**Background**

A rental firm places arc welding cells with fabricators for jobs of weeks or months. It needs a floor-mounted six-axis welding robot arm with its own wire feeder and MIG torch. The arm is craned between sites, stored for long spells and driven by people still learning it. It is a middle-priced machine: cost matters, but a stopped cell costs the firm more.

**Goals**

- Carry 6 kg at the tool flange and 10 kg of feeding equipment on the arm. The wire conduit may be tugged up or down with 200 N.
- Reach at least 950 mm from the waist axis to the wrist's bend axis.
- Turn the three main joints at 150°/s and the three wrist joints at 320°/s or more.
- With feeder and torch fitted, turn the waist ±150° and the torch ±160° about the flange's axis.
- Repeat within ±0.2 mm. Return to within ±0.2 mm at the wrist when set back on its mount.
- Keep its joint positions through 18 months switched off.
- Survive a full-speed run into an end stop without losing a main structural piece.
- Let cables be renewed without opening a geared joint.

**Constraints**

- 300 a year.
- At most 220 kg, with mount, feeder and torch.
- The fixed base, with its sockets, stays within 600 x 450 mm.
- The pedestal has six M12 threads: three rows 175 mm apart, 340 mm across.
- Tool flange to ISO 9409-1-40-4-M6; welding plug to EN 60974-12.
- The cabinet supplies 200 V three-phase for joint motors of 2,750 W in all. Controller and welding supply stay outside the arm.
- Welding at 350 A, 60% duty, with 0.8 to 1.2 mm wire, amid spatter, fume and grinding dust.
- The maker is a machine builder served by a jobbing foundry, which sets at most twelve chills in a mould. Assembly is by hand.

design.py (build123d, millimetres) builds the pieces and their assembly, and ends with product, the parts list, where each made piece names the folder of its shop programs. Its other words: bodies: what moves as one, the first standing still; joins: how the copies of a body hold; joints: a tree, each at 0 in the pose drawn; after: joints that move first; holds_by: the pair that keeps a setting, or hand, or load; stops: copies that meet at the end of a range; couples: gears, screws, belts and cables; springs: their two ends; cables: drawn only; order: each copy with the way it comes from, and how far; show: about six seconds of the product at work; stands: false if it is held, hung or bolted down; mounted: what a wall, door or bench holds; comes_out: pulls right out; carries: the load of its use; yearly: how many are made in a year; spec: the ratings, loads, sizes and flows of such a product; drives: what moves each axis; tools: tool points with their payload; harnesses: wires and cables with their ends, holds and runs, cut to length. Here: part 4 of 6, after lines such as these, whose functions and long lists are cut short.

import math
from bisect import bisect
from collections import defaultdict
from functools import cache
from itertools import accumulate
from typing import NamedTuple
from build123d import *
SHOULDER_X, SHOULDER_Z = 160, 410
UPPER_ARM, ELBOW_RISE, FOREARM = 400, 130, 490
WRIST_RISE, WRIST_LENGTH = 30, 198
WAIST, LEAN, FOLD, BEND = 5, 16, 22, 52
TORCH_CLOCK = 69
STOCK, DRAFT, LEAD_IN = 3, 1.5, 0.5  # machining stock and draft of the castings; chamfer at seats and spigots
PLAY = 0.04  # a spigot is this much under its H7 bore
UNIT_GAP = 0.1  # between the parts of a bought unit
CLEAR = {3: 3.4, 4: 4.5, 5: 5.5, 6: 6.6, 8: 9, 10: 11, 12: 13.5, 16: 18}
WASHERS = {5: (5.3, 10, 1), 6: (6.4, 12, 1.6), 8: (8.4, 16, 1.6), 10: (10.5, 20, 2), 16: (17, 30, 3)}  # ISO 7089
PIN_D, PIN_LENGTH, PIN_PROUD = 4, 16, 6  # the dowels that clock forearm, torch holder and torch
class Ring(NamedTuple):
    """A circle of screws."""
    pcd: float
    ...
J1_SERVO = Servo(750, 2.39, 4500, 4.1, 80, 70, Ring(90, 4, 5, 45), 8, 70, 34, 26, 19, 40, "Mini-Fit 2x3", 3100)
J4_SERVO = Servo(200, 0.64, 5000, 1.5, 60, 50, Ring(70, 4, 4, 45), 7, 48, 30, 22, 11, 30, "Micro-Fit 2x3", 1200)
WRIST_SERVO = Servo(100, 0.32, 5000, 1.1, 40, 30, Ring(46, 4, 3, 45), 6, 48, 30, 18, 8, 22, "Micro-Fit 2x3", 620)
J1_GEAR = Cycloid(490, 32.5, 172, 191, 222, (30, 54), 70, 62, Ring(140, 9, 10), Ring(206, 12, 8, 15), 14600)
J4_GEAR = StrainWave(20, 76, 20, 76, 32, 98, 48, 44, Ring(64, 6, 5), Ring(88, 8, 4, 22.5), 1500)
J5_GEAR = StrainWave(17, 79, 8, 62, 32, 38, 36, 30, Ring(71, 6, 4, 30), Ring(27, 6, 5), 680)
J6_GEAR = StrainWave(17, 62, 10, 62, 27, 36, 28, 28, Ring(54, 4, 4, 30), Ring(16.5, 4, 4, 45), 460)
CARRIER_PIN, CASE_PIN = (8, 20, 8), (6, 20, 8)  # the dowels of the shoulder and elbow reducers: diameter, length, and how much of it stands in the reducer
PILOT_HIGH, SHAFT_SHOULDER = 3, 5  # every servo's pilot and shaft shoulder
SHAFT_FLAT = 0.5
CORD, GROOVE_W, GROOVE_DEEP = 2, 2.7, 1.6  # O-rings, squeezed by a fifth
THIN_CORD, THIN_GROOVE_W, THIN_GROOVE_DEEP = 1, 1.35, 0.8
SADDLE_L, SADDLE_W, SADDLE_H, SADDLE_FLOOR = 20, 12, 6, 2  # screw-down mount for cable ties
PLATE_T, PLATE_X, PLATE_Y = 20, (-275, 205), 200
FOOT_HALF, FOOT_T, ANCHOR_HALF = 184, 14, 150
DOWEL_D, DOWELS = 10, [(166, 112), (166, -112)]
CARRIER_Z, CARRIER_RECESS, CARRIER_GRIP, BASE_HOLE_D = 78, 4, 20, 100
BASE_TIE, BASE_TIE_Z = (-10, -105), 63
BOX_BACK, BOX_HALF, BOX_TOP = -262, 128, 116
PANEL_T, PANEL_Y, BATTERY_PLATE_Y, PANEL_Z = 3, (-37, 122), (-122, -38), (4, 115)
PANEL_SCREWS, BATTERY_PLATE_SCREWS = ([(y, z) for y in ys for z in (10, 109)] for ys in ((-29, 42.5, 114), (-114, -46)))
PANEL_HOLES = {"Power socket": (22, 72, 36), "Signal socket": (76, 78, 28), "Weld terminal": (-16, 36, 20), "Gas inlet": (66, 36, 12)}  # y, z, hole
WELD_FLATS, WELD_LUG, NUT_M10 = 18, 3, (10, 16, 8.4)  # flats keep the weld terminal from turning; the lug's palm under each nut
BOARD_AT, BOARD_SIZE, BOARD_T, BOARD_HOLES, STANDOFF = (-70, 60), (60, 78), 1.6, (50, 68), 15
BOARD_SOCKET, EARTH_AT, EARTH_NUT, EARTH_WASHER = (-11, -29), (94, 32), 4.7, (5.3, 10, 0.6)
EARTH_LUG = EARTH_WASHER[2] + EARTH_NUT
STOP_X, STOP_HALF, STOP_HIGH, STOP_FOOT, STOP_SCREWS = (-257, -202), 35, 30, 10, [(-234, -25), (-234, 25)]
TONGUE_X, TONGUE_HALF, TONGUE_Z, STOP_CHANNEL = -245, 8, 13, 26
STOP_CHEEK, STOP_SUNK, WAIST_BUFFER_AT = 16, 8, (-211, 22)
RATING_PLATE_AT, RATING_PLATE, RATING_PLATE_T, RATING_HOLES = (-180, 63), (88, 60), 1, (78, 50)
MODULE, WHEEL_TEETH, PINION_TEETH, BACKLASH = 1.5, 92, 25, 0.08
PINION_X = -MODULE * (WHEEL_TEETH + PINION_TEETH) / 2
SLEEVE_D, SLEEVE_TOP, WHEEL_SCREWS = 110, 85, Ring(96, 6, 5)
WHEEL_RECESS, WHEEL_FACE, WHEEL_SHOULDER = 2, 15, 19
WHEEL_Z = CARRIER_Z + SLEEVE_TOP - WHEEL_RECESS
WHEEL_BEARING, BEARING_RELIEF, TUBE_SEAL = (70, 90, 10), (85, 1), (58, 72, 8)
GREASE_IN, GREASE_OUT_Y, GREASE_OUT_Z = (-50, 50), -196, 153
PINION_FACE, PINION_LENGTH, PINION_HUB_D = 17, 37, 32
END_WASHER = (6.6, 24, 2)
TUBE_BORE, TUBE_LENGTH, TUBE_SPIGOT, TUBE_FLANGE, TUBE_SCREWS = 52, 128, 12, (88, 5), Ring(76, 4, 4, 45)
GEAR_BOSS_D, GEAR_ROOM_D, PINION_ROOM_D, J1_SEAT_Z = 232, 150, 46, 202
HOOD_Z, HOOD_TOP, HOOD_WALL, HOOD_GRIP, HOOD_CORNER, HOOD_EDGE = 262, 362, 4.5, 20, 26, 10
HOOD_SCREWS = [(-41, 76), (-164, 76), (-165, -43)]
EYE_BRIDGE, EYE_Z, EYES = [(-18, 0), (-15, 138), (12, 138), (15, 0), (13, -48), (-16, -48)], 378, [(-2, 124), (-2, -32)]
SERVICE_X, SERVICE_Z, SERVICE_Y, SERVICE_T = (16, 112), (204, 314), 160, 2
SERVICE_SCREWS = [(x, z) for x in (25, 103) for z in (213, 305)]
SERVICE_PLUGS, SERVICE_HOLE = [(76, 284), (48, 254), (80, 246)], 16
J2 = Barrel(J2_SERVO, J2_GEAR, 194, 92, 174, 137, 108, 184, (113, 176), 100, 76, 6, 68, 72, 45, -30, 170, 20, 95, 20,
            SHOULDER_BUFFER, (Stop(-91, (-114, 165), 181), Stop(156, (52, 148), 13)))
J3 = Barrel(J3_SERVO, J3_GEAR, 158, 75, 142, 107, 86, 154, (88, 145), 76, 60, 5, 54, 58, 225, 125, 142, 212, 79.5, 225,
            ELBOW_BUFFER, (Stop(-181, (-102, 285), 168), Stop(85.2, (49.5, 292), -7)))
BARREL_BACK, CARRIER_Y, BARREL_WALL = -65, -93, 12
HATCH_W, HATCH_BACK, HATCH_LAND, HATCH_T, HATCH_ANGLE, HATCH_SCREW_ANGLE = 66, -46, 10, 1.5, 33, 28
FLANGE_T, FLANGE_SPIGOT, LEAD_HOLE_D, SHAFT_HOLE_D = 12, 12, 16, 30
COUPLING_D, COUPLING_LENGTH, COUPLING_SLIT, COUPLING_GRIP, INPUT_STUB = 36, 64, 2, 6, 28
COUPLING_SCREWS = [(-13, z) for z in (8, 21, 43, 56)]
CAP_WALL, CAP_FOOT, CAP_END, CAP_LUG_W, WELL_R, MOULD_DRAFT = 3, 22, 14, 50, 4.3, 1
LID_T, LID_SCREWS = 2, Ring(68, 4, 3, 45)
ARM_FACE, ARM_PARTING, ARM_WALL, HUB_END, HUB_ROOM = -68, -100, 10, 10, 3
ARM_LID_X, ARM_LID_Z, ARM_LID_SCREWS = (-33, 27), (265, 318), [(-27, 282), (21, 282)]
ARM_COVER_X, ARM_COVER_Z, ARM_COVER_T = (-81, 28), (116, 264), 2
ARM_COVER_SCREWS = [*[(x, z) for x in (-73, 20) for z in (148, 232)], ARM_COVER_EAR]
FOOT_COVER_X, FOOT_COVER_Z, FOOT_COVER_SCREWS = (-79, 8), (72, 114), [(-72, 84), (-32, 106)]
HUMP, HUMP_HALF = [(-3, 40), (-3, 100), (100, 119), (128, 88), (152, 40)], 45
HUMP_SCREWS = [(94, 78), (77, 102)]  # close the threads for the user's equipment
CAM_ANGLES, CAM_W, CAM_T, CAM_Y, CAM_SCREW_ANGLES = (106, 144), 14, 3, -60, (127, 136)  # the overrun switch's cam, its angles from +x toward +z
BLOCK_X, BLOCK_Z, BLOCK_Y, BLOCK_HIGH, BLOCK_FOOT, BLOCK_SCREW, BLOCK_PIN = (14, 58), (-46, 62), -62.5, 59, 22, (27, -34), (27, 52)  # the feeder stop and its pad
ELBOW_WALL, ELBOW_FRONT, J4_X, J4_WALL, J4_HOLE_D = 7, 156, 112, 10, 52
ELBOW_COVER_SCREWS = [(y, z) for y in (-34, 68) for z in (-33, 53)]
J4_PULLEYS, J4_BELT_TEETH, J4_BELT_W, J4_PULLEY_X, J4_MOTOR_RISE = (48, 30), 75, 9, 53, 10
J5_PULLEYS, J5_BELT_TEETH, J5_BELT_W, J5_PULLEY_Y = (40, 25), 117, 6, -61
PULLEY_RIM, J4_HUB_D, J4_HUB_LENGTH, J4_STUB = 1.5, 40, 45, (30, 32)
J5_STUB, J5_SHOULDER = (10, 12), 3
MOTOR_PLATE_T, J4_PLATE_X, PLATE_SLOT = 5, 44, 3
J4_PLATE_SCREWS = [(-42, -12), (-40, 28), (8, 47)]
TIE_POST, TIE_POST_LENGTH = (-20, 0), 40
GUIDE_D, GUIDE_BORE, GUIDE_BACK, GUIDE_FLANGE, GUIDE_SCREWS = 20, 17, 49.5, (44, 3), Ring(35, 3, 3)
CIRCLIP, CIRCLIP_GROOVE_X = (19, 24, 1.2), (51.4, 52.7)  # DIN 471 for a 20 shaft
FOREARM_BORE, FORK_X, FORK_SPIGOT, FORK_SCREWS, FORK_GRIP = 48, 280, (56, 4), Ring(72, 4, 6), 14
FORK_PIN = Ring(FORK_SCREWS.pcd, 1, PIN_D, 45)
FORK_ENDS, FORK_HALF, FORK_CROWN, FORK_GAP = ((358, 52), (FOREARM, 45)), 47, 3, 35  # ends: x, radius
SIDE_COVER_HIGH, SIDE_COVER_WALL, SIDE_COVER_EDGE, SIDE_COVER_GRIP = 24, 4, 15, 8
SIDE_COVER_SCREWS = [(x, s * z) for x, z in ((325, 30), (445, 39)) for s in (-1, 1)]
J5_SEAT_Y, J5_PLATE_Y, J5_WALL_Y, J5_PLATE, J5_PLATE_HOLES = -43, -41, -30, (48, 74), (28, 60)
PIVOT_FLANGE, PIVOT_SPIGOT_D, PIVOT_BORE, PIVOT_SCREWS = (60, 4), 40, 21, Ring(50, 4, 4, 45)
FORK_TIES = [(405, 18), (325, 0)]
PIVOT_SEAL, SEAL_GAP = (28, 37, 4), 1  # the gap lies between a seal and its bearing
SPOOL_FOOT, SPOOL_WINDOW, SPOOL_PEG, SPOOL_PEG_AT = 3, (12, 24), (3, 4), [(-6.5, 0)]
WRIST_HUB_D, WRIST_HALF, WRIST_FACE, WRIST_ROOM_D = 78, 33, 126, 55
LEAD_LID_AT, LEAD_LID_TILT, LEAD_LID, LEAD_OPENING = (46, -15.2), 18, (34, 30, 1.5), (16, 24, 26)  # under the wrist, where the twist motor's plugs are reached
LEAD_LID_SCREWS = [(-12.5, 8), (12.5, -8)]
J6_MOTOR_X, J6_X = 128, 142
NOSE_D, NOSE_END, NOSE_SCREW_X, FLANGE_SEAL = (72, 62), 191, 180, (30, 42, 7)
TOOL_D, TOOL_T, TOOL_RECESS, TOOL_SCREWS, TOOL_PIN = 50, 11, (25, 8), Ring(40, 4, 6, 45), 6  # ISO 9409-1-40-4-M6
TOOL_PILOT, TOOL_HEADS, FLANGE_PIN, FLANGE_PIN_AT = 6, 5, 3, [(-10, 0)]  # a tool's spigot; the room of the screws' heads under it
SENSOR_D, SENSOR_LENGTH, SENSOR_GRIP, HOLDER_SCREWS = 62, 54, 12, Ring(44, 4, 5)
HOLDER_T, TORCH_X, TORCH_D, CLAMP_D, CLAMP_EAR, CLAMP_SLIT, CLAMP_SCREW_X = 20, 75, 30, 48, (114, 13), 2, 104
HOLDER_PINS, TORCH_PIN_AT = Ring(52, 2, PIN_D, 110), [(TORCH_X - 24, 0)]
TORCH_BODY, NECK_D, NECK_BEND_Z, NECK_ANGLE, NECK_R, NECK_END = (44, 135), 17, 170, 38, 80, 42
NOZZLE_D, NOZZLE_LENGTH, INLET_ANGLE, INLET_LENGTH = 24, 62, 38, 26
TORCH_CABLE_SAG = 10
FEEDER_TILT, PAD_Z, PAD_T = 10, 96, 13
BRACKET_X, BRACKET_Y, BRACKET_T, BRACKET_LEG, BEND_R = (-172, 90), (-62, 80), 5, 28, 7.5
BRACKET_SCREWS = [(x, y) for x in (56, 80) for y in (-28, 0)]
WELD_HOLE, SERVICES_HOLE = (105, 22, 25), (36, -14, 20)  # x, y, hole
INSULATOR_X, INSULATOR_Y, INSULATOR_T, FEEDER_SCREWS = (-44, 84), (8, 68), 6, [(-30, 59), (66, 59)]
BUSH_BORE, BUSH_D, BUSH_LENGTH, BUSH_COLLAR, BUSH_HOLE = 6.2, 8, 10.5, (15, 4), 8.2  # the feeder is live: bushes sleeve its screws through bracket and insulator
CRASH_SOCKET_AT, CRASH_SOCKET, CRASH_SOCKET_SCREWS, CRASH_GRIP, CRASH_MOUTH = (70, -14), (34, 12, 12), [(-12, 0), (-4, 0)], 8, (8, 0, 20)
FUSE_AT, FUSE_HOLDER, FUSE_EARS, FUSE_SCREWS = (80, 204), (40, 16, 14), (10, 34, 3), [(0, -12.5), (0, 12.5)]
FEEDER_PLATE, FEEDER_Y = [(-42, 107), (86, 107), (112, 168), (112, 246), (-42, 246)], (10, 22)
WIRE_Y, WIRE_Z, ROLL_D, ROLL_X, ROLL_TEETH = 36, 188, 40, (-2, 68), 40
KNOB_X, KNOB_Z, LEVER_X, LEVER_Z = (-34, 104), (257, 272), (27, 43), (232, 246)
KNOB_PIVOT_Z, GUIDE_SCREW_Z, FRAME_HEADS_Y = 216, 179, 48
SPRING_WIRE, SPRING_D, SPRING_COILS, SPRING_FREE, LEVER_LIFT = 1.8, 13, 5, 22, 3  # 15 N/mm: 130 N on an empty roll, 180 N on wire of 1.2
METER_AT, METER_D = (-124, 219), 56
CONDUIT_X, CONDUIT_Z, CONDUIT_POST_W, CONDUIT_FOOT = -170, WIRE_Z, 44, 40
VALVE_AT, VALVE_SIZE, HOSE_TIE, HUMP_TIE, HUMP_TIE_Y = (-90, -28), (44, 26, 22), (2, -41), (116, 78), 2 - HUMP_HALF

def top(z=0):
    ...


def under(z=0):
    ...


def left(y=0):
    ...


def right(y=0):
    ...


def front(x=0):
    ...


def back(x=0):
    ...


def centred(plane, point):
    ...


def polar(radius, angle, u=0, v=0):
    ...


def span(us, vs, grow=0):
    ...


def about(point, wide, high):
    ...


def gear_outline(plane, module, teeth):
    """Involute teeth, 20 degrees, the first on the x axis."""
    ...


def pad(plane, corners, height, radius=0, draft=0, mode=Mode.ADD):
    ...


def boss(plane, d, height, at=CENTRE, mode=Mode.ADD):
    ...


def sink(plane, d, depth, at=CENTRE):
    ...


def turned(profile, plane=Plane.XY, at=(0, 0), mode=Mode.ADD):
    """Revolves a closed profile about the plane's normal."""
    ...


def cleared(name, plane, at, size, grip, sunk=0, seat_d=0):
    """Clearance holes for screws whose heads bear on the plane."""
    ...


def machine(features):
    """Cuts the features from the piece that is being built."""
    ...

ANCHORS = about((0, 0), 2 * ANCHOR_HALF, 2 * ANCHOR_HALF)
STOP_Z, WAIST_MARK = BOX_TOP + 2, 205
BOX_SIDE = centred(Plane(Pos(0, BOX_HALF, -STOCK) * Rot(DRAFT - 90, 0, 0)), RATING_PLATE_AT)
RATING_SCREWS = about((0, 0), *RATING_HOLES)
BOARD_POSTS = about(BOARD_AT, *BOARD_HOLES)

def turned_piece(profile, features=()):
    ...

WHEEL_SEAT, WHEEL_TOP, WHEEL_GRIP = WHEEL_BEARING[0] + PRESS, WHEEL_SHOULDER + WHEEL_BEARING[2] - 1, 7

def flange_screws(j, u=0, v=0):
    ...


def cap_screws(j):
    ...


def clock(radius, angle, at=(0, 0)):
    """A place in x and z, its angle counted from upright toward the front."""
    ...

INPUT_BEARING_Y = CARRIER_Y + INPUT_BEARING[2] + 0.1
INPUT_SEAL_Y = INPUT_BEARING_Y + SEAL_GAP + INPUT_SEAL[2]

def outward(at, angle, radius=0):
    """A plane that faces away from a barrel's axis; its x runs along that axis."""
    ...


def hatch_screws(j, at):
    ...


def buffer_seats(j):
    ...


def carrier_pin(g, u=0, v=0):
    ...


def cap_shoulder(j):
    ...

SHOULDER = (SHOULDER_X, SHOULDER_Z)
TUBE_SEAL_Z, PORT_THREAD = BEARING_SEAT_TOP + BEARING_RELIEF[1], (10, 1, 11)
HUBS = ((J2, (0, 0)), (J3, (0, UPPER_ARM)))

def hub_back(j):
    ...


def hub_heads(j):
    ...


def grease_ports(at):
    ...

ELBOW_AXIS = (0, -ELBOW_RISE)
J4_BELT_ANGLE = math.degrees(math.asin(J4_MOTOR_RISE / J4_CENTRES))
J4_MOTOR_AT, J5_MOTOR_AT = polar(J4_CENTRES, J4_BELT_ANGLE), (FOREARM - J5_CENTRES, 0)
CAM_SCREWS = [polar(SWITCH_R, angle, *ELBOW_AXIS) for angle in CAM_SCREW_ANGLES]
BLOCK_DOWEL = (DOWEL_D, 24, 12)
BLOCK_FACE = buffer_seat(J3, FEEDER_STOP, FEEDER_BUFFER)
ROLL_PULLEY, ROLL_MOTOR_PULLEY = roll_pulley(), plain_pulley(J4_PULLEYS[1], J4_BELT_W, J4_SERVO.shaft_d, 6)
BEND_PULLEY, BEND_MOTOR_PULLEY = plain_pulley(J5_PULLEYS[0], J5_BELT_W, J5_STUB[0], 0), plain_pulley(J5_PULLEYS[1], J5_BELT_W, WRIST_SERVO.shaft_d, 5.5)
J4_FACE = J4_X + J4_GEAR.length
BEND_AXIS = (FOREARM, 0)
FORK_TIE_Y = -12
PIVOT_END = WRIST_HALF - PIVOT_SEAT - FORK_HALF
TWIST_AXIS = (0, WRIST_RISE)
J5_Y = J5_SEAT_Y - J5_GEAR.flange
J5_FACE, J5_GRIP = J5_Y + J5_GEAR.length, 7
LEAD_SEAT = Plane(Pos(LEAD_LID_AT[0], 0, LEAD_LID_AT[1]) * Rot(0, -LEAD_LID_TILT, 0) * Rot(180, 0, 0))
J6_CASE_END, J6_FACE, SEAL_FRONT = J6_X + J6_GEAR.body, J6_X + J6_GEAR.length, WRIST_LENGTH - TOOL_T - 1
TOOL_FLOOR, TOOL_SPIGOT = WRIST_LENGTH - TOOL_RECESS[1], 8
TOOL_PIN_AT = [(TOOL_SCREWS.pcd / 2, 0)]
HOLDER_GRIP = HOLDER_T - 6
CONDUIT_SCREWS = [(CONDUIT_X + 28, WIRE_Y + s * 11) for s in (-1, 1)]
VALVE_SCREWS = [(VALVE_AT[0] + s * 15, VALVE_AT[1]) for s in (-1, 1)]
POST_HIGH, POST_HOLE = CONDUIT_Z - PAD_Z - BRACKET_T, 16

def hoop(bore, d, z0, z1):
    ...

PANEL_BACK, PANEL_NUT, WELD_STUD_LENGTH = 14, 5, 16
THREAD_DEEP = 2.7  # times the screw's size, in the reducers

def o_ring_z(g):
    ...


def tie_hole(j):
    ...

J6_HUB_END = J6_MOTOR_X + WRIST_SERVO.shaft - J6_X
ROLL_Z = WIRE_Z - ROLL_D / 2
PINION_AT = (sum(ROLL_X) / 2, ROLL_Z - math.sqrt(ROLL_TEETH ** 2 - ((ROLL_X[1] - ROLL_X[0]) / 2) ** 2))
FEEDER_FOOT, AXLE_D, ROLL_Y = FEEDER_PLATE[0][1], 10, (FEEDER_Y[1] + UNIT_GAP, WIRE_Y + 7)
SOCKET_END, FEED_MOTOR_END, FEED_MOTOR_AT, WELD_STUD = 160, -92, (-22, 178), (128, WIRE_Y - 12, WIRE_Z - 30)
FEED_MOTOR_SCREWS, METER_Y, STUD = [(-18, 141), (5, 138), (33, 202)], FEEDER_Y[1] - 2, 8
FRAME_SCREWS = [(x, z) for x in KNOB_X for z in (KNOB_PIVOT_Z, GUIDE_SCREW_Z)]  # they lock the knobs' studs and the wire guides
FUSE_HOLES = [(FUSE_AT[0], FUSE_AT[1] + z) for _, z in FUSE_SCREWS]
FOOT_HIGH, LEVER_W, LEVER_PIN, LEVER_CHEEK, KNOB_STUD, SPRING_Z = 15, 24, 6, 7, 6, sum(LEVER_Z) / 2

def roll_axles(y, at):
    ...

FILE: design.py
def make_feeder_frame():
    x0, x1 = FEEDER_PLATE[0][0], FEEDER_PLATE[3][0]
    pivots = [(x, SPRING_Z) for x in LEVER_X]
    with BuildPart() as frame:
        pad(left(FEEDER_Y[0]), FEEDER_PLATE, FEEDER_Y[1] - FEEDER_Y[0], 5)
        pad(top(FEEDER_FOOT), span((x0 + 2, 82), (FEEDER_Y[0] + 1, INSULATOR_Y[1])), FOOT_HIGH, 3)
        roll_axles(FEEDER_Y[1], [(x, ROLL_Z) for x in ROLL_X])
        boss(left(FEEDER_Y[1]), LEVER_PIN - UNIT_GAP, LEVER_W + 1, pivots)
        boss(left(ROLL_Y[0] + LEVER_W + UNIT_GAP), 10, 2, pivots)
        for x, way in ((x0, 1), (x1, -1)):
            pad(left(FEEDER_Y[1]), about((x + way * 9, WIRE_Z), 18, 30), FRAME_HEADS_Y - FEEDER_Y[1], 3)
        boss(left(FEEDER_Y[1]), 12, FRAME_HEADS_Y - FEEDER_Y[1], [(x, KNOB_PIVOT_Z) for x in KNOB_X])
        pad(left(FEEDER_Y[1]), about((PINION_AT[0], WIRE_Z), 22, 14), 22, 3)
        boss(top(WIRE_Z), KNOB_STUD, KNOB_Z[0] - WIRE_Z + STUD, [(x, WIRE_Y) for x in KNOB_X])
        pad(left(FEEDER_Y[0] + 2), [(x0, 204), (x0, 240), (-100, 250), (-150, 252), (-166, 284), (-178, 280), (-176, 236), (-120, 200)], 8, 3)
        sink(front(x1), 2.5, x1 - x0, [(WIRE_Y, WIRE_Z)])
        sink(front(x1), 12, STUD + 2, [(WIRE_Y, WIRE_Z)])
        sink(left(METER_Y), 8, STUD, [METER_AT])
        sink(left(FEEDER_Y[1]), AXLE_D + UNIT_GAP, FEEDER_Y[1], [PINION_AT])
        sink(left(FEEDER_Y[1]), CLEAR[5], FEEDER_Y[1], FEED_MOTOR_SCREWS)
        sink(under(FEEDER_FOOT), 6, FOOT_HIGH, FEEDER_SCREWS)
        sink(left(FRAME_HEADS_Y), 5, 12, FRAME_SCREWS)
        sink(right(FEEDER_Y[0]), 3, STUD, FUSE_HOLES)
    return frame.part


def make_feeder_motor():
    with BuildPart() as motor:
        turned([(0, FEED_MOTOR_END), (52, FEED_MOTOR_END, 3), (52, -28), (0, -28)], front(), FEED_MOTOR_AT)
        pad(right(FEEDER_Y[0]), span((-28, 49), (132, 208)), 58, 14)
        sink(left(FEEDER_Y[0]), AXLE_D + UNIT_GAP, 13, [PINION_AT])
        sink(left(FEEDER_Y[0]), 5, 13, FEED_MOTOR_SCREWS)
        pad(back(FEED_MOTOR_END), about(FEED_MOTOR_AT, 13.3, 7.3), -6, mode=Mode.SUBTRACT)
    return motor.part


def make_wire_meter():
    with BuildPart() as meter:
        turned([(0, METER_Y - STUD), (8, METER_Y - STUD), (8, METER_Y), (METER_D, METER_Y), (METER_D, 52, 2), (METER_D - 14, 52), (METER_D - 16, 49), (0, 49)], left(), METER_AT)
    return meter.part


def make_pressure_lever(k):
    """Carries an upper roll. The knob's spring presses on its forked end; with the knob off it swings up, to thread the wire."""
    way, axle = math.copysign(1, KNOB_X[k] - LEVER_X[k]), (ROLL_X[k], ROLL_Z + ROLL_D)
    with BuildPart() as lever:
        pad(left(ROLL_Y[0]), span((LEVER_X[k] - way * 7, KNOB_X[k] + way * 8), LEVER_Z), LEVER_W, 5)
        pad(left(ROLL_Y[0]), span((axle[0] - 10, axle[0] + 10), (axle[1] - 10, LEVER_Z[1] - 2)), LEVER_CHEEK - UNIT_GAP, 8)
        roll_axles(ROLL_Y[0], [axle])
        pad(top(SPRING_Z), about((KNOB_X[k] + way * 4, WIRE_Y), SPRING_D + 10, SPRING_D + 2), 10, 6, mode=Mode.SUBTRACT)
        pad(top(LEVER_Z[0]), about((KNOB_X[k] + way * 6, WIRE_Y), KNOB_STUD + 14, KNOB_STUD + 0.6), 10, 3, mode=Mode.SUBTRACT)
        sink(right(ROLL_Y[0]), LEVER_PIN, LEVER_W, [(LEVER_X[k], SPRING_Z)])
    return lever.part


def make_pressure_spring():
    return turned_piece(hoop(SPRING_D - 2 * SPRING_WIRE, SPRING_D, 0, KNOB_Z[0] - SPRING_Z))


def make_feeder_knob():
    high, sleeve = KNOB_Z[1] - KNOB_Z[0], SPRING_Z + LEVER_LIFT - KNOB_Z[0]
    with BuildPart() as knob:
        turned([(0, STUD + 4), (KNOB_STUD, STUD + 4), (KNOB_STUD, sleeve), (9, sleeve), (9, 0), (22, 0, 2), (22, high, 2), (0, high)])
        sink(top(high), 5, high, Ring(24, 6, 0).at())
    return knob.part


def make_torch_socket():
    with BuildPart() as socket:
        turned([(2.5, -STUD), (12, -STUD), (12, 0), (36, 0), (36, 28, 2), (28, 28), (28, SOCKET_END - FEEDER_PLATE[3][0]), (2.5, SOCKET_END - FEEDER_PLATE[3][0])], front(FEEDER_PLATE[3][0]), (WIRE_Y, WIRE_Z))
        pad(right(WELD_STUD[1]), span((WELD_STUD[0] - 11, WELD_STUD[0] + 10), (WELD_STUD[2] - 10, WIRE_Z + 6)), 7, 4)
        boss(left(WELD_STUD[1]), NUT_M10[0], WELD_STUD_LENGTH, [WELD_STUD[::2]])
        sink(front(SOCKET_END), 20, 14, [(WIRE_Y, WIRE_Z)])
    return socket.part


def make_feeder_pinion():
    with BuildPart() as pinion:
        extrude(gear_outline(top(), 1, ROLL_TEETH), 6, dir=(0, 0, 1))
        turned([(0, -25), (AXLE_D, -25), (AXLE_D, 6), (18, 6), (18, 18, 2), (0, 18)])
    return pinion.part


def make_feeder_roll(geared):
    wide, groove = ROLL_Y[1] - ROLL_Y[0], WIRE_Y - ROLL_Y[0]
    with BuildPart() as roll:
        turned([(0, LEVER_CHEEK), (ROLL_D, LEVER_CHEEK), (ROLL_D, wide, 1), (0, wide)])
        if geared:
            turned([(ROLL_D, groove - 0.6), (ROLL_D - 1.4, groove), (ROLL_D, groove + 0.6)], mode=Mode.SUBTRACT)
            boss(top(), 24, LEVER_CHEEK)
            extrude(gear_outline(top(), 1, ROLL_TEETH), 6, dir=(0, 0, 1))
        sink(top(wide), AXLE_D, wide)
    return roll.part


PLUG_LENGTH, NIPPLE_X, NIPPLE_ANGLE, NIPPLE_LENGTH = 116, 20, 55, 32
PLUG_MOUTH, PLUG_SLOT = (24, 24), (8, 78, 111)  # the cable's end lies in the mouth, and its control cores leave by the slot
CABLE_EXIT = Pos(0, 0, PLUG_LENGTH) * Rot(0, -TORCH_CABLE_SAG, 0)
NIPPLE = Plane(Pos(0, 0, NIPPLE_X) * Rot(0, -NIPPLE_ANGLE, 0))


def make_torch_plug():
    """The feeder's end of the torch cable, with its gas nipple and hanger."""
    with BuildPart() as plug:
        turned([(2.5, -13), (20, -13, 1), (20, 0), (30, 0), (30, 40), (26, 46), (26, 82), (36, 90), (36, PLUG_LENGTH, 4), (2.5, PLUG_LENGTH)])
        boss(NIPPLE, 8, NIPPLE_LENGTH)
        pad(left(-3), [(14, 98), (42, 134), (40, 142), (14, 114)], 6, 2)
        sink(top(PLUG_LENGTH), 2.5, PLUG_LENGTH)
        sink(Plane(CABLE_EXIT).offset(3), PLUG_MOUTH[0], PLUG_MOUTH[1] + 3)
        pad(left(9), span((-PLUG_SLOT[0] / 2, PLUG_SLOT[0] / 2), PLUG_SLOT[1:]), 12, 3, mode=Mode.SUBTRACT)
    return plug.part


COUPLER_LENGTH = 112


def make_conduit_coupling():
    return turned_piece([(4, -PANEL_BACK), (POST_HOLE, -PANEL_BACK, 1), (POST_HOLE, 0), (30, 0), (30, 10), (46, 14), (46, 42), (30, 48), (30, 76), (34, 78), (34, 96), (22, 100), (20, COUPLER_LENGTH), (4, COUPLER_LENGTH)])


VALVE_PORTS = [(VALVE_SIZE[0] / 2 + 6, y, 13) for y in (-7, 7)]  # out, in


def make_gas_valve():
    long, wide, high = VALVE_SIZE
    with BuildPart() as valve:
        pad(top(), about((0, 0), long, wide), high, 2)
        turned([(0, high), (24, high), (24, high + 22, 2), (0, high + 22)])
        boss(front(), 8, VALVE_PORTS[0][0], [port[1:] for port in VALVE_PORTS])
        sink(under(), 4, 8, [(x - VALVE_AT[0], 0) for x, _ in VALVE_SCREWS])
    return valve.part


# ================================================================ bought: collision sensor and torch, in the tool's frame
def make_collision_sensor():
    with BuildPart() as sensor:
        turned([(0, -TOOL_PILOT), (TOOL_RECESS[0] - PLAY, -TOOL_PILOT, LEAD_IN), (TOOL_RECESS[0] - PLAY, 0), (SENSOR_D, 0, 1), (SENSOR_D, 36), (SENSOR_D - 6, 38), (SENSOR_D - 6, 42), (SENSOR_D, 44),
                (SENSOR_D, SENSOR_LENGTH, 1), (0, SENSOR_LENGTH)])
        machine([cleared("flange screws", top(SENSOR_GRIP), TOOL_SCREWS.at(), 6, SENSOR_GRIP, SENSOR_LENGTH)])
        sink(under(), TOOL_PIN + PLAY, 7, TOOL_PIN_AT)
        sink(top(SENSOR_LENGTH), 5, THREAD_DEEP * 5, HOLDER_SCREWS.at())
        sink(top(SENSOR_LENGTH), PIN_D + 0.02, PIN_PROUD + 1, HOLDER_PINS.at())
    return sensor.part


INLET = Plane((TORCH_X, 0, TORCH_BODY[0] - 12), z_dir=(*polar(math.sin(math.radians(INLET_ANGLE)), TORCH_CLOCK), -math.cos(math.radians(INLET_ANGLE))))
NECK_SCREW = Plane((TORCH_X, 0, TORCH_BODY[1] - 11), z_dir=(*polar(1, TORCH_CLOCK), 0)).offset(7)


def neck_end():
    x, z = polar(NECK_END, 90 + NECK_ANGLE, *polar(NECK_R, NECK_ANGLE, TORCH_X - NECK_R, NECK_BEND_Z))
    u, v = polar(1, 90 + NECK_ANGLE)
    return Plane((x, 0, z), z_dir=(u, 0, v))


def make_torch_body():
    z0, z1 = TORCH_BODY
    with BuildPart() as torch:
        turned([(0, z0 - 12), (TORCH_D + 4, z0 - 12), (TORCH_D + 4, SENSOR_LENGTH), (TORCH_D - 0.02, SENSOR_LENGTH), (TORCH_D - 0.02, z1 - 34), (TORCH_D - 5, z1 - 32), (TORCH_D - 5, z1 - 26),
                (TORCH_D - 1, z1 - 25), (TORCH_D - 1, z1 - 6), (NECK_D + 3, z1), (14, z1), (14, z1 - 16), (0, z1 - 16)], top(), (TORCH_X, 0))
        pad(under(SENSOR_LENGTH), span((TORCH_PIN_AT[0][0] - 5, TORCH_X), (-5, 5)), PIN_PROUD, 4)  # the ear that takes the holder's dowel
        sink(top(SENSOR_LENGTH), PIN_D + 0.02, PIN_PROUD, TORCH_PIN_AT)
        boss(NECK_SCREW.offset(-1), 6, TORCH_D / 2, mode=Mode.SUBTRACT)
        with Locations(INLET.origin):
            Sphere(TORCH_D / 2)
        turned([(0, 0), (TORCH_D - 2, 0), (TORCH_D - 4, INLET_LENGTH), (0, INLET_LENGTH)], INLET)
    return torch.part


def make_torch_neck():
    z = TORCH_BODY[1]
    with BuildPart() as neck:
        turned([(6, z - 14), (14, z - 14), (14, z), (NECK_D, z), (NECK_D, NECK_BEND_Z), (6, NECK_BEND_Z)], top(), (TORCH_X, 0))
        revolve(neck.faces().sort_by(Axis.Z)[-1], Axis((TORCH_X - NECK_R, 0, NECK_BEND_Z), (0, -1, 0)), NECK_ANGLE)
        turned([(6, -NECK_END), (NECK_D, -NECK_END), (NECK_D, 16), (10, 20), (10, 36), (7, 38), (6, NOZZLE_LENGTH), (1.3, NOZZLE_LENGTH), (1.3, 20), (6, 16)], neck_end())
    return neck.part


def make_neck_screw():
    """Locks the swan neck at its angle."""
    return turned_piece([(0, 0), (6, 0, 1), (6, 10), (15, 10, 1), (15, 21, 2), (0, 21)])


def make_torch_nozzle():
    with BuildPart() as nozzle:
        turned([(NECK_D, 0), (NOZZLE_D, 0, 2), (NOZZLE_D, NOZZLE_LENGTH - 18), (NOZZLE_D - 6, NOZZLE_LENGTH), (NOZZLE_D - 10, NOZZLE_LENGTH), (NECK_D, NOZZLE_LENGTH - 18)], neck_end())
    return nozzle.part


# ================================================================ where everything goes, in the order of assembly
# The cycloidal reducers' screws are of class 12.9 and bear on aluminium through captive hardened washers; the wrist's are tightened as class 8.8.
# Screws in metal get threadlocker, cover joints sealant and the reducers their grease; none of these is drawn
BASE = Pos(0, 0, PLATE_T) * Rot(0, 0, 180)
TURRET = BASE * Rot(0, 0, WAIST)
ARM = TURRET * Pos(SHOULDER_X, 0, SHOULDER_Z) * Rot(0, LEAN, 0)
ELBOW = ARM * Pos(0, 0, UPPER_ARM) * Rot(0, FOLD, 0) * Pos(0, 0, ELBOW_RISE)
WRIST = ELBOW * Pos(FOREARM, 0, 0) * Rot(0, BEND, 0)
NOSE = WRIST * centred(front(), TWIST_AXIS).location
FLANGE = NOSE * Rot(0, 0, 90 - TORCH_CLOCK)
TOOL = FLANGE * Pos(0, 0, WRIST_LENGTH)
FEEDER = ELBOW * Rot(0, -FEEDER_TILT, 0)
PLACES, BODIES = defaultdict(list), defaultdict(list)


def point(frame, *xyz):
    return list((frame * Pos(*(xyz or (0, 0, 0)))).position)


def way(frame, *xyz):
    return list((frame * Pos(*(xyz or (0, 0, 1)))).position - frame.position)


def on(frame, plane, at=(0, 0), turn=0):
    return frame * centred(plane, at).location * Rot(0, 0, turn)


def copy_of(piece, body_name, place):
    PLACES[piece].append(place)
    BODIES[body_name].append(f"{piece}-{len(PLACES[piece])}")
    return BODIES[body_name][-1]


def step(names, place, travel):
    """The copies come along the place's z axis: from above it, or from below if travel is negative."""
    return {"put": names, "from": way(place, 0, 0, math.copysign(1, travel)), "travel": abs(travel)} if travel else {"put": names}


def put(piece, body_name, place, travel=0):
    return step([copy_of(piece, body_name, place)], place, travel)


def each(piece, body_name, frame, plane, at, travel=60):
    return step([copy_of(piece, body_name, on(frame, plane, p)) for p in at], on(frame, plane), travel)


def unit(parts, travel=0):
    return step([copy_of(*part) for part in parts], parts[0][2], travel)


def group(name, steps, place, travel):
    return [{"group": name, "steps": steps}, step(["@" + name], place, travel)]


def servo(name, fixed, turning, place, sockets=0, travel=0):
    case = place * Rot(0, 0, sockets)
    return unit([(f"{name} stator", fixed, case), (f"{name} rotor", turning, place), (f"{name} brake", fixed, case), (f"{name} encoder", fixed, case)], travel)


def bearing(name, outer, inner, place, travel):
    return unit([(f"{name} outer ring", outer, place), (f"{name} inner ring", inner, place)], travel)


def tie_mount(body_name, place, travel=40):
    return [put("Tie mount", body_name, place, travel), put("Button screw M4x8", body_name, place * Pos(0, 0, SADDLE_FLOOR), travel)]


def lug_nut(body_name, place):
    return [put(name, body_name, place * Pos(0, 0, rise), 20) for name, rise in (("Washer M10", WELD_LUG), ("Nut M10", WELD_LUG + WASHERS[10][2]))]


def dowel(pin, body_name, frame, plane, at, travel=30):
    d, length, proud = pin
    return each(f"Dowel {d}x{length}", body_name, frame, plane.offset(proud - length), at, travel)


def pulley(name, p, body_name, place, shaft_d, length, travel):
    size, z = p.set_screw.thread[0], p.set_screw.at[0][1]
    return [put(name, body_name, place, travel), put(f"Set screw M{size}x{length}", body_name, on(place, front(shaft_d / 2 - SHAFT_FLAT + length), (0, z)), 25)]

def waist_steps():
    g, reducer, wheel = J1_GEAR, TURRET * Pos(0, 0, CARRIER_Z), TURRET * Rot(0, 0, 180 / WHEEL_TEETH)
    motor, pinion_z = on(TURRET, top(J1_SEAT_Z), (PINION_X, 0)), -SHAFT_SHOULDER - PINION_LENGTH
    stop = on(BASE, top(STOP_Z))
    return [
        put("Pedestal plate", "base", BASE),
        each("Dowel 10x24", "base", BASE, top(-14), DOWELS),
        *group("waist", [
            put("Turret", "turret", TURRET),
            put("Cable tube seal", "turret", on(TURRET, under(TUBE_SEAL_Z + TUBE_SEAL[2])), 90),
            *group("waist reducer", [
                unit([("J1 reducer case", "turret", reducer), ("J1 reducer carrier", "base", BASE * Pos(0, 0, CARRIER_Z)), ("J1 reducer input sleeve", "centre gear", wheel * Pos(0, 0, CARRIER_Z))]),
                put("O-ring 188x2", "turret", on(reducer, top(o_ring_z(g))), 40),
                put("Centre gear", "centre gear", on(wheel, top(WHEEL_Z)), 40),
                each("Screw M5x16", "centre gear", wheel, top(WHEEL_Z + WHEEL_RECESS + WHEEL_GRIP), WHEEL_SCREWS.at()),
                bearing("Centre gear bearing", "turret", "centre gear", on(wheel, top(WHEEL_Z + WHEEL_SHOULDER)), 30),
            ], reducer, -120),
            each("Screw M8x40", "turret", reducer, under(g.flange[0]), g.case_screws.at()),
            *group("cable tube", [put("Cable tube", "base", on(BASE, top(CARRIER_Z))), put("O-ring 59x2", "base", on(BASE, top(CARRIER_Z + TUBE_SPIGOT / 2)), 130)], BASE, -150),
            each("Screw M4x12", "base", BASE, under(CARRIER_Z - TUBE_FLANGE[1]), TUBE_SCREWS.at()),
            put("Base", "base", BASE, -100),
            each("Screw M10x40", "base", BASE, under(CARRIER_Z - CARRIER_GRIP), g.carrier_screws.at(), 120),
            *tie_mount("base", on(BASE, under(BASE_TIE_Z), BASE_TIE), 90),
            put("Rating plate", "base", on(BASE, BOX_SIDE), 5),
            each("Button screw M3x6", "base", BASE, BOX_SIDE.offset(RATING_PLATE_T), RATING_SCREWS, 20),
        ], BASE, 60),
        *[{"put": each(name, "base", BASE, top(z), pair)["put"], "path": [[0, 0, 45], way(BASE, 0, pair[0][1], 0)]}
          for name, z in (("Washer M16", FOOT_T), ("Screw M16x35", FOOT_T + 3)) for pair in (ANCHORS[:2], ANCHORS[2:])],
        *group("waist stop", [put("Waist stop", "base", stop), *[put("Waist buffer", "base", on(stop, side, WAIST_BUFFER_AT), 20) for side in (left(TONGUE_HALF), right(-TONGUE_HALF))]], stop, 40),
        each("Screw M10x25", "base", stop, top(STOP_FOOT), STOP_SCREWS),
        put("Grease plug", "turret", on(TURRET, right(GREASE_OUT_Y), (0, GREASE_OUT_Z)), 20),
        put("O-ring 70x1", "turret", on(motor, top(-THIN_GROOVE_DEEP / 2)), 180),
        *group("waist motor", [
            servo("J1 motor", "turret", "J1 rotor", motor, 90),
            put("Pinion", "J1 rotor", on(motor, top(pinion_z)), -50),
            put("End washer", "J1 rotor", on(motor, under(pinion_z)), 20),
            put("Screw M6x16", "J1 rotor", on(motor, under(pinion_z - END_WASHER[2])), 30),
        ], motor, 220),
        each("Screw M5x16", "turret", motor, top(J1_SERVO.flange), J1_SERVO.screws.at(), 180),
        put("Grease plug", "turret", on(TURRET, top(J1_SEAT_Z), GREASE_IN), 180),
        put("Lifting eye", "turret", on(TURRET, top(EYE_Z), EYES[0]), 40),
        put("Lifting eye", "turret", on(TURRET, top(EYE_Z), EYES[1], 90), 40),
    ]


def barrel_steps(j, axis, joint, housing, frame, at, arm_at, lead_angle):
    g, s, rotor = j.gear, j.servo, f"{axis} rotor"
    case, carrier = on(ARM, right(CARRIER_Y), arm_at), on(frame, right(CARRIER_Y), at)
    plate, motor = on(frame, left(j.face), at, lead_angle - 90), on(frame, left(j.face + FLANGE_T), at)
    coupling = on(motor, top(-SHAFT_SHOULDER - COUPLING_LENGTH))
    screws = housing, frame, left(CARRIER_Y + CARRIER_GRIP), g.carrier_screws.at(*at), 220
    return [
        *[step([copy_of(f"{joint} {liner} liner", housing, frame * Pos(at[0], 0, at[1]))], carrier, 180) for liner in ("wall", "tube")],
        put(f"{joint} dust ring", housing, on(frame, right(BARREL_BACK), at), 80),
        *[put(f"{joint} buffer", housing, on(frame, seat), 25) for seat in buffer_seats(j)],
        *tie_mount(housing, on(frame, right(j.face - BARREL_WALL), clock(j.loop_r, j.fixed_tie, at), -j.fixed_tie), 210),
        put("Input seal", housing, on(frame, right(INPUT_SEAL_Y), at), 30),
        bearing("Input bearing", housing, rotor, on(frame, right(INPUT_BEARING_Y), at), 30),
        dowel(CARRIER_PIN, housing, frame, right(CARRIER_Y), carrier_pin(g, *at)),
        put("O-ring 38x2", housing, on(frame, right(CARRIER_Y + GROOVE_DEEP / 2), at), 30),
        *group(f"{axis} reducer", [
            unit([(f"{axis} reducer case", "upper arm", case), (f"{axis} reducer carrier", housing, carrier)]),
            put(f"O-ring {g.body_d - 3}x2", "upper arm", on(case, top(o_ring_z(g))), 40),
            *tie_mount("upper arm", on(case, under(g.flange[0]), tie_hole(j), j.moving_tie)),
        ], carrier, 180),
        each("Screw M10x40" if j is J2 else "Washer screw M8", *screws),
        put(f"{joint} flange", housing, plate, 40),
        each(f"Screw M{j.screw}x20", housing, plate, top(FLANGE_T), flange_screws(j)),
        put("Lead grommet", housing, on(plate, top(FLANGE_T), (j.lead_r, 0)), 40),
        *group(f"{axis} motor", [
            servo(f"{axis} motor", housing, rotor, motor, lead_angle - 90),
            put("Input coupling", rotor, coupling, -50),
            put(f"{axis} reducer input gear", rotor, carrier, 40),
            each("Screw M4x16", rotor, coupling, left(COUPLING_GRIP), COUPLING_SCREWS, 30),
        ], motor, 270),
        each("Screw M8x25" if j is J2 else "Screw M5x16", housing, motor, top(s.flange), s.screws.at(), 150),
    ]


def hub_steps(j, at):
    return [each(f"Washer screw M{j.gear.case_screws.size}", "upper arm", ARM, right(hub_heads(j)), j.gear.case_screws.at(*at), 70),
            each("Grease plug", "upper arm", ARM, right(hub_back(j)), grease_ports(at), 20)]


def twist_drive_steps():
    motor, reducer = on(NOSE, under(J6_MOTOR_X)), on(NOSE, top(J6_X))
    return [
        put("Wrist collar", "wrist", NOSE),
        servo("Wrist motor", "wrist", "J6 rotor", motor, 90, 40),
        each("Screw M3x12", "wrist", motor, top(WRIST_SERVO.flange), WRIST_SERVO.screws.at(), 110),
        unit([("J6 reducer circular spline", "wrist", reducer), ("J6 reducer flexspline", "flange", on(FLANGE, top(J6_X))), ("J6 reducer wave generator", "J6 rotor", reducer)], 40),
        put("Screw M3x12", "J6 rotor", on(reducer, top(J6_HUB_END + 3)), 40),
    ]


def nose_steps():
    return [
        *group("nose", [put("Wrist nose", "wrist", NOSE), put("Flange seal", "wrist", on(NOSE, under(SEAL_FRONT)), -30)], NOSE, 60),
        each("Screw M4x45", "wrist", NOSE, top(NOSE_SCREW_X), J6_GEAR.case_screws.at(), 70),
        # Both dowels are pressed with the flange on an anvil, so that no pressing force passes through the reducer's bearing.
        *group("tool flange", [
            put("Tool flange", "flange", FLANGE),
            each("Dowel 3x10", "flange", FLANGE, top(J6_FACE - 4), FLANGE_PIN_AT, -20),
            each("Dowel 6x16", "flange", TOOL, top(-10), TOOL_PIN_AT, 30),
        ], FLANGE, 40),
        each("Screw M4x25", "flange", FLANGE, top(TOOL_FLOOR - TOOL_HEADS), J6_GEAR.output_screws.at()),
    ]


def forearm_steps():
    tube, reducer, pivot = on(ELBOW, front()), on(ELBOW, left(J5_Y), BEND_AXIS), on(ELBOW, left(FORK_HALF), BEND_AXIS)
    motor, plate = on(ELBOW, left(J5_PLATE_Y), J5_MOTOR_AT), on(ELBOW, right(J5_PLATE_Y), J5_MOTOR_AT)
    roll = on(tube, top(J4_X))
    return [
        put("Wrist fork", "forearm", ELBOW),
        each("Dowel 4x16", "forearm", tube, top(FORK_X - PIN_PROUD), FORK_PIN.at(), -20),
        put("Forearm tube", "forearm", tube, -40),
        each("Screw M6x25", "forearm", tube, under(FORK_X - FORK_GRIP), FORK_SCREWS.at(), 150),
        step([copy_of("Wrist body", "wrist", WRIST)], NOSE, 120),
        unit([("J5 reducer circular spline", "forearm", reducer), ("J5 reducer flexspline", "wrist", on(WRIST, left(J5_Y))), ("J5 reducer wave generator", "J5 input", reducer)], -50),
        each("Screw M4x12", "forearm", reducer, under(4), J5_GEAR.case_screws.at()),
        each("Screw M5x16", "wrist", WRIST, left(J5_FACE + J5_GRIP), J5_GEAR.output_screws.at(), 90),
        bearing("Pivot bearing", "wrist", "forearm", on(pivot, top(PIVOT_END)), 40),
        put("Pivot seal", "wrist", on(WRIST, left(WRIST_HALF - PIVOT_SEAL[2])), 40),
        put("Bend pivot", "forearm", pivot, 40),
        each("Screw M4x12", "forearm", pivot, top(PIVOT_FLANGE[1]), PIVOT_SCREWS.at()),
        put("Lead spool", "wrist", on(WRIST, left()), 80),
        put("Screw M4x10", "wrist", on(WRIST, left(J5_FACE + J5_GRIP + SPOOL_FOOT)), 90),
        *tie_mount("forearm", on(ELBOW, left(FORK_HALF), FORK_TIES[0])),
        *tie_mount("forearm", on(ELBOW, left(FORK_TIE_Y), FORK_TIES[1]), 80),
        *group("bend motor", [
            put("Bend motor plate", "forearm", plate),
            servo("Wrist motor", "forearm", "J5 rotor", motor, 180, 40),
            each("Screw M3x10", "forearm", motor, top(WRIST_SERVO.flange), WRIST_SERVO.screws.at(), 110),
            *pulley("Bend motor pulley", BEND_MOTOR_PULLEY, "J5 rotor", on(ELBOW, left(J5_PULLEY_Y), J5_MOTOR_AT), WRIST_SERVO.shaft_d, 6, -30),
        ], plate, 120),
        each("Screw M4x16", "forearm", plate, top(MOTOR_PLATE_T), about((0, 0), *J5_PLATE_HOLES)),
        put("Bend belt", "forearm", on(ELBOW, left(J5_PULLEY_Y), BEND_AXIS, 180), -20),
        *pulley("Bend pulley", BEND_PULLEY, "J5 input", on(ELBOW, right(J5_PULLEY_Y + BEND_PULLEY.face), BEND_AXIS), J5_STUB[0], 10, 20),
        *group("roll reducer", [
            unit([("J4 reducer circular spline", "elbow housing", roll), ("J4 reducer flexspline", "forearm", roll), ("J4 reducer wave generator", "J4 input", roll)]),
            put("Guide tube", "forearm", on(tube, top(J4_FACE)), 130),
            each("Screw M3x10", "forearm", tube, top(J4_FACE + GUIDE_FLANGE[1]), GUIDE_SCREWS.at()),
            *pulley("Roll pulley", ROLL_PULLEY, "J4 input", on(tube, top(J4_PULLEY_X)), J4_STUB[0], 6, -70),
            bearing("Guide bearing", "J4 input", "forearm", on(tube, top(J4_PULLEY_X)), -20),
            put("Circlip", "forearm", on(tube, top(CIRCLIP_GROOVE_X[0])), -20),
        ], tube, -40),
        each("Screw M4x30", "forearm", tube, under(J4_FACE - 22), J4_GEAR.output_screws.at()),
    ]


def elbow_steps():
    axis, plate = on(ELBOW, front()), on(ELBOW, front(J4_PLATE_X - MOTOR_PLATE_T))
    motor = on(plate, under(), J4_MOTOR_AT)
    return [
        put("Elbow housing", "elbow housing", ELBOW),
        *barrel_steps(J3, "J3", "Elbow", "elbow housing", ELBOW, ELBOW_AXIS, HUBS[1][1], 0),
        put("Switch cam", "elbow housing", on(ELBOW, right(CAM_Y)), 20),
        each("Sunk screw M4x10", "elbow housing", ELBOW, right(CAM_Y - CAM_T + 0.2), CAM_SCREWS, 20),
        *group("forearm", forearm_steps(), axis, 130),
        each("Screw M5x20", "elbow housing", ELBOW, back(J4_X - J4_WALL), J4_GEAR.case_screws.at(), 150),
        put("Roll belt", "elbow housing", on(axis, top(J4_PULLEY_X), turn=J4_BELT_ANGLE), -90),
        *group("roll motor", [
            put("Roll motor plate", "elbow housing", plate),
            servo("J4 motor", "elbow housing", "J4 rotor", motor, 180, 50),
            each("Screw M4x12", "elbow housing", motor, top(J4_SERVO.flange), J4_SERVO.screws.at(), 120),
            *pulley("Roll motor pulley", ROLL_MOTOR_PULLEY, "J4 rotor", on(axis, under(J4_PULLEY_X + ROLL_MOTOR_PULLEY.face), J4_MOTOR_AT), J4_SERVO.shaft_d, 6, -40),
            put("Tie post", "elbow housing", on(plate, under(), TIE_POST), 20),
        ], axis, -160),
        each("Screw M5x12", "elbow housing", plate, under(), J4_PLATE_SCREWS, 130),
    ]


PANEL_INSIDE = BOX_BACK - PANEL_T + PANEL_BACK


def panel_steps():
    outside, board = back(BOX_BACK - PANEL_T), front(BOX_BACK + STANDOFF)
    parts = []
    for name, (y, z, d) in PANEL_HOLES.items():
        pieces = (name, "Terminal shroud") if name == "Weld terminal" else (name,)
        parts += [unit([(piece, "base", on(BASE, outside, (y, z))) for piece in pieces], 40), put(f"Lock nut M{d}", "base", on(BASE, front(BOX_BACK), (y, z)), 30)]
    return [
        *group("connector plate", [
            put("Connector plate", "base", on(BASE, front(BOX_BACK - PANEL_T))), *parts,
            put("Earth stud", "base", on(BASE, outside, EARTH_AT), 20),
            *[put(name, "base", on(BASE, front(BOX_BACK + rise), EARTH_AT), 20) for name, rise in (("Earth lock washer", 0), ("Nut M5", EARTH_WASHER[2]), ("Nut M5", EARTH_LUG + 1))],
            *lug_nut("base", on(BASE, front(PANEL_INSIDE), PANEL_HOLES["Weld terminal"][:2])),
        ], on(BASE, outside), 60),
        each("Screw M5x12", "base", BASE, outside, PANEL_SCREWS, 30),
        *group("battery plate", [
            put("Battery plate", "base", on(BASE, front(BOX_BACK - PANEL_T))),
            each("Standoff", "base", BASE, front(BOX_BACK), BOARD_POSTS, 20),
            each("Screw M3x8", "base", BASE, outside, BOARD_POSTS, 20),
            put("Battery board", "base", on(BASE, board, BOARD_AT), 20),
            each("Screw M3x8", "base", BASE, board.offset(BOARD_T), BOARD_POSTS, 30),
        ], on(BASE, outside), 60),
        each("Screw M5x12", "base", BASE, outside, BATTERY_PLATE_SCREWS, 30),
    ]


def hatch_steps(j, joint, housing, frame, at):
    return [step([copy_of(f"{joint} hatch lid", housing, frame * Pos(at[0], 0, at[1]))], on(frame, outward(at, j.hatch)), 20),
            *[each("Button screw M4x8", housing, frame, plane.offset(HATCH_T), places, 20) for plane, places in hatch_screws(j, at)]]


def cover_steps():
    shoulder_cap, elbow_cap = on(TURRET, left(J2.face + FLANGE_T), SHOULDER, 90), on(ELBOW, left(J3.face + FLANGE_T), ELBOW_AXIS, -90)
    lid = on(elbow_cap, top(cap_shoulder(J3) + CAP_END))
    return [
        put("Turret hood", "turret", TURRET, 110),
        each("Screw M5x30", "turret", TURRET, top(HOOD_Z + HOOD_GRIP), HOOD_SCREWS, 130),
        put("Service plate", "turret", on(TURRET, right(SERVICE_Y + SERVICE_T)), -60),
        each("Screw M5x10", "turret", TURRET, left(SERVICE_Y + SERVICE_T), SERVICE_SCREWS),
        each("Blanking plug", "turret", TURRET, left(SERVICE_Y + SERVICE_T), SERVICE_PLUGS, 40),
        put("Shoulder cap", "turret", shoulder_cap, 150),
        each("Screw M4x12", "turret", shoulder_cap, top(CAP_WALL), cap_screws(J2), 150),
        put("Harness cover", "upper arm", on(ARM, right(ARM_FACE + ARM_COVER_T)), -40),
        each("Button screw M4x8", "upper arm", ARM, left(ARM_FACE + ARM_COVER_T), ARM_COVER_SCREWS),
        put("Arm lid", "upper arm", on(ARM, right(ARM_FACE + ARM_COVER_T)), -5),
        each("Button screw M4x8", "upper arm", ARM, left(ARM_FACE + ARM_COVER_T), ARM_LID_SCREWS),
        put("Foot cover", "upper arm", on(ARM, right(ARM_FACE + ARM_COVER_T)), -5),
        each("Button screw M4x8", "upper arm", ARM, left(ARM_FACE + ARM_COVER_T), FOOT_COVER_SCREWS, 10),
        each("Button screw M6x8", "elbow housing", ELBOW, left(HUMP_HALF - 1), HUMP_SCREWS, 15),
        *hatch_steps(J2, "Shoulder", "turret", TURRET, SHOULDER),
        *hatch_steps(J3, "Elbow", "elbow housing", ELBOW, ELBOW_AXIS),
        put("Elbow cap", "elbow housing", elbow_cap, 140),
        each("Screw M4x12", "elbow housing", elbow_cap, top(CAP_WALL), cap_screws(J3), 140),
        put("Encoder lid", "elbow housing", lid, 20),
        each("Lid screw", "elbow housing", lid, top(LID_T), LID_SCREWS.at(), 20),
        step([copy_of("Elbow cover", "elbow housing", ELBOW)], on(ELBOW, back()), 90),
        each("Screw M4x12", "elbow housing", ELBOW, back(-CAP_WALL), ELBOW_COVER_SCREWS, 90),
        put("Wrist lid", "wrist", on(WRIST, LEAD_SEAT), 20),
        each("Button screw M3x6", "wrist", WRIST, LEAD_SEAT.offset(LEAD_LID[2]), LEAD_LID_SCREWS, 20),
        *[s for side in (left(FORK_HALF), right(-FORK_HALF)) for s in (put("Side cover", "forearm", on(ELBOW, side), 40), each("Screw M4x16", "forearm", ELBOW, side.offset(SIDE_COVER_GRIP), SIDE_COVER_SCREWS))],
    ]


BRACKET = FEEDER * Pos(0, 0, PAD_Z)
VALVE = on(BRACKET, top(BRACKET_T), VALVE_AT)
TORCH_PLUG = on(FEEDER, front(SOCKET_END), (WIRE_Y, WIRE_Z), 90)
COUPLER = on(FEEDER, back(CONDUIT_X), (WIRE_Y, CONDUIT_Z))
SENSOR_SOCKET, FUSE = on(BRACKET, top(BRACKET_T), CRASH_SOCKET_AT), on(FEEDER, right(FEEDER_Y[0]), FUSE_AT)
STOP_SCREW = on(ELBOW, right(BLOCK_Y - BLOCK_FOOT), BLOCK_SCREW)
LEVERS = ("Inlet pressure lever", "Outlet pressure lever")


def feeder_steps():
    gears, housing = left(ROLL_Y[0]), "elbow housing"
    mesh = [math.degrees(math.atan2(PINION_AT[1] - ROLL_Z, x - PINION_AT[0])) for x in ROLL_X]
    return [
        *group("feeder stop", [
            put("Feeder stop", "feeder stop", ELBOW),
            dowel(BLOCK_DOWEL, "feeder stop", ELBOW, left(BLOCK_Y), [BLOCK_PIN]),
            put("Feeder buffer", "feeder stop", on(ELBOW, BLOCK_FACE), 25),
        ], STOP_SCREW, 40),
        put("Feeder stop screw", "stop screw", STOP_SCREW, 50),
        put("Weld lead grommet", housing, on(BRACKET, top(), WELD_HOLE[:2]), 30),
        *group("feeder", [
            put("Feeder bracket", housing, BRACKET),
            *tie_mount(housing, on(BRACKET, top(BRACKET_T), HOSE_TIE)),
            put("Feeder insulator", housing, on(BRACKET, top(BRACKET_T)), 20),
            unit([*[(name, housing, FEEDER) for name in ("Feeder frame", "Feeder motor", "Wire meter", "Torch socket")],
                  *[(name, f"pressure lever {k + 1}", FEEDER) for k, name in enumerate(LEVERS)],
                  ("Feeder pinion", "feeder pinion", on(FEEDER, gears, PINION_AT)),
                  *[("Feed roll", f"feed roll {k + 1}", on(FEEDER, gears, (x, ROLL_Z), 2 * mesh[k] + 180 / ROLL_TEETH)) for k, x in enumerate(ROLL_X)],
                  *[("Pressure roll", f"pressure roll {k + 1}", on(FEEDER, gears, (x, ROLL_Z + ROLL_D))) for k, x in enumerate(ROLL_X)]], 40),
            *[each(name, housing, FEEDER, top(z), [(x, WIRE_Y) for x in KNOB_X], 30) for name, z in (("Pressure spring", SPRING_Z), ("Feeder knob", KNOB_Z[0]))],
            *lug_nut(housing, on(FEEDER, left(WELD_STUD[1]), WELD_STUD[::2])),
            each("Screw M5x20", housing, FEEDER, left(FEEDER_Y[1]), FEED_MOTOR_SCREWS),
            each("Screw M5x10", housing, FEEDER, left(FRAME_HEADS_Y), FRAME_SCREWS, 20),
            put("Fuse holder", housing, FUSE, 20),
            each("Screw M3x10", housing, FUSE, top(FUSE_EARS[2]), FUSE_SCREWS, 30),
            put("Sensor socket", housing, SENSOR_SOCKET, 10),
            each("Screw M3x12", housing, SENSOR_SOCKET, top(CRASH_GRIP), CRASH_SOCKET_SCREWS, 20),
            each("Insulating bush", housing, BRACKET, under(), FEEDER_SCREWS),
            each("Washer M6", housing, BRACKET, under(-BUSH_COLLAR[1]), FEEDER_SCREWS),
            each("Screw M6x30", housing, BRACKET, under(-BUSH_COLLAR[1] - WASHERS[6][2]), FEEDER_SCREWS),
            put("Gas valve", housing, VALVE, 5),
            each("Screw M4x12", housing, BRACKET, under(), VALVE_SCREWS),
            put("Conduit post", housing, on(BRACKET, top(BRACKET_T), (CONDUIT_X, WIRE_Y)), 5),
            each("Screw M6x20", housing, BRACKET, top(2 * BRACKET_T), CONDUIT_SCREWS, 30),
            each("Nut M6", housing, BRACKET, under(), CONDUIT_SCREWS, 30),
            put("Conduit coupling", housing, COUPLER, 30),
            put("Lock nut M16", housing, on(COUPLER, under(-BRACKET_T)), 14),
        ], FEEDER, 50),
        each("Screw M6x16", housing, BRACKET, top(BRACKET_T), BRACKET_SCREWS, 25),
        put("Services grommet", housing, on(BRACKET, top(BRACKET_T), SERVICES_HOLE[:2]), 25),
        *tie_mount(housing, on(ELBOW, right(HUMP_TIE_Y), HUMP_TIE, -35)),
        put("Torch plug", housing, TORCH_PLUG, 30),
    ]


def torch_steps():
    holder, (round_at, diamond_at) = on(TOOL, top(SENSOR_LENGTH)), HOLDER_PINS.at()
    return [
        put("Collision sensor", "flange", TOOL, 30),
        each("Screw M6x20", "flange", TOOL, top(SENSOR_GRIP), TOOL_SCREWS.at(), 80),
        *group("torch holder", [
            put("Torch holder", "flange", holder),
            each("Dowel 4x16", "flange", holder, top(-PIN_PROUD), [round_at, *TORCH_PIN_AT], -20),
            put("Diamond pin", "flange", on(holder, top(-PIN_PROUD), diamond_at, HOLDER_PINS.start), -20),
        ], holder, 30),
        each("Screw M5x25", "flange", holder, top(HOLDER_GRIP), HOLDER_SCREWS.at()),
        put("Torch body", "flange", TOOL, -90),
        put("Screw M6x25", "flange", on(holder, left(CLAMP_EAR[1]), (CLAMP_SCREW_X, HOLDER_T / 2)), 40),
        put("Torch neck", "flange", TOOL, 40),
        put("Neck screw", "flange", on(TOOL, NECK_SCREW), 20),
        step([copy_of("Torch nozzle", "flange", TOOL)], on(TOOL, neck_end()), 70),
    ]
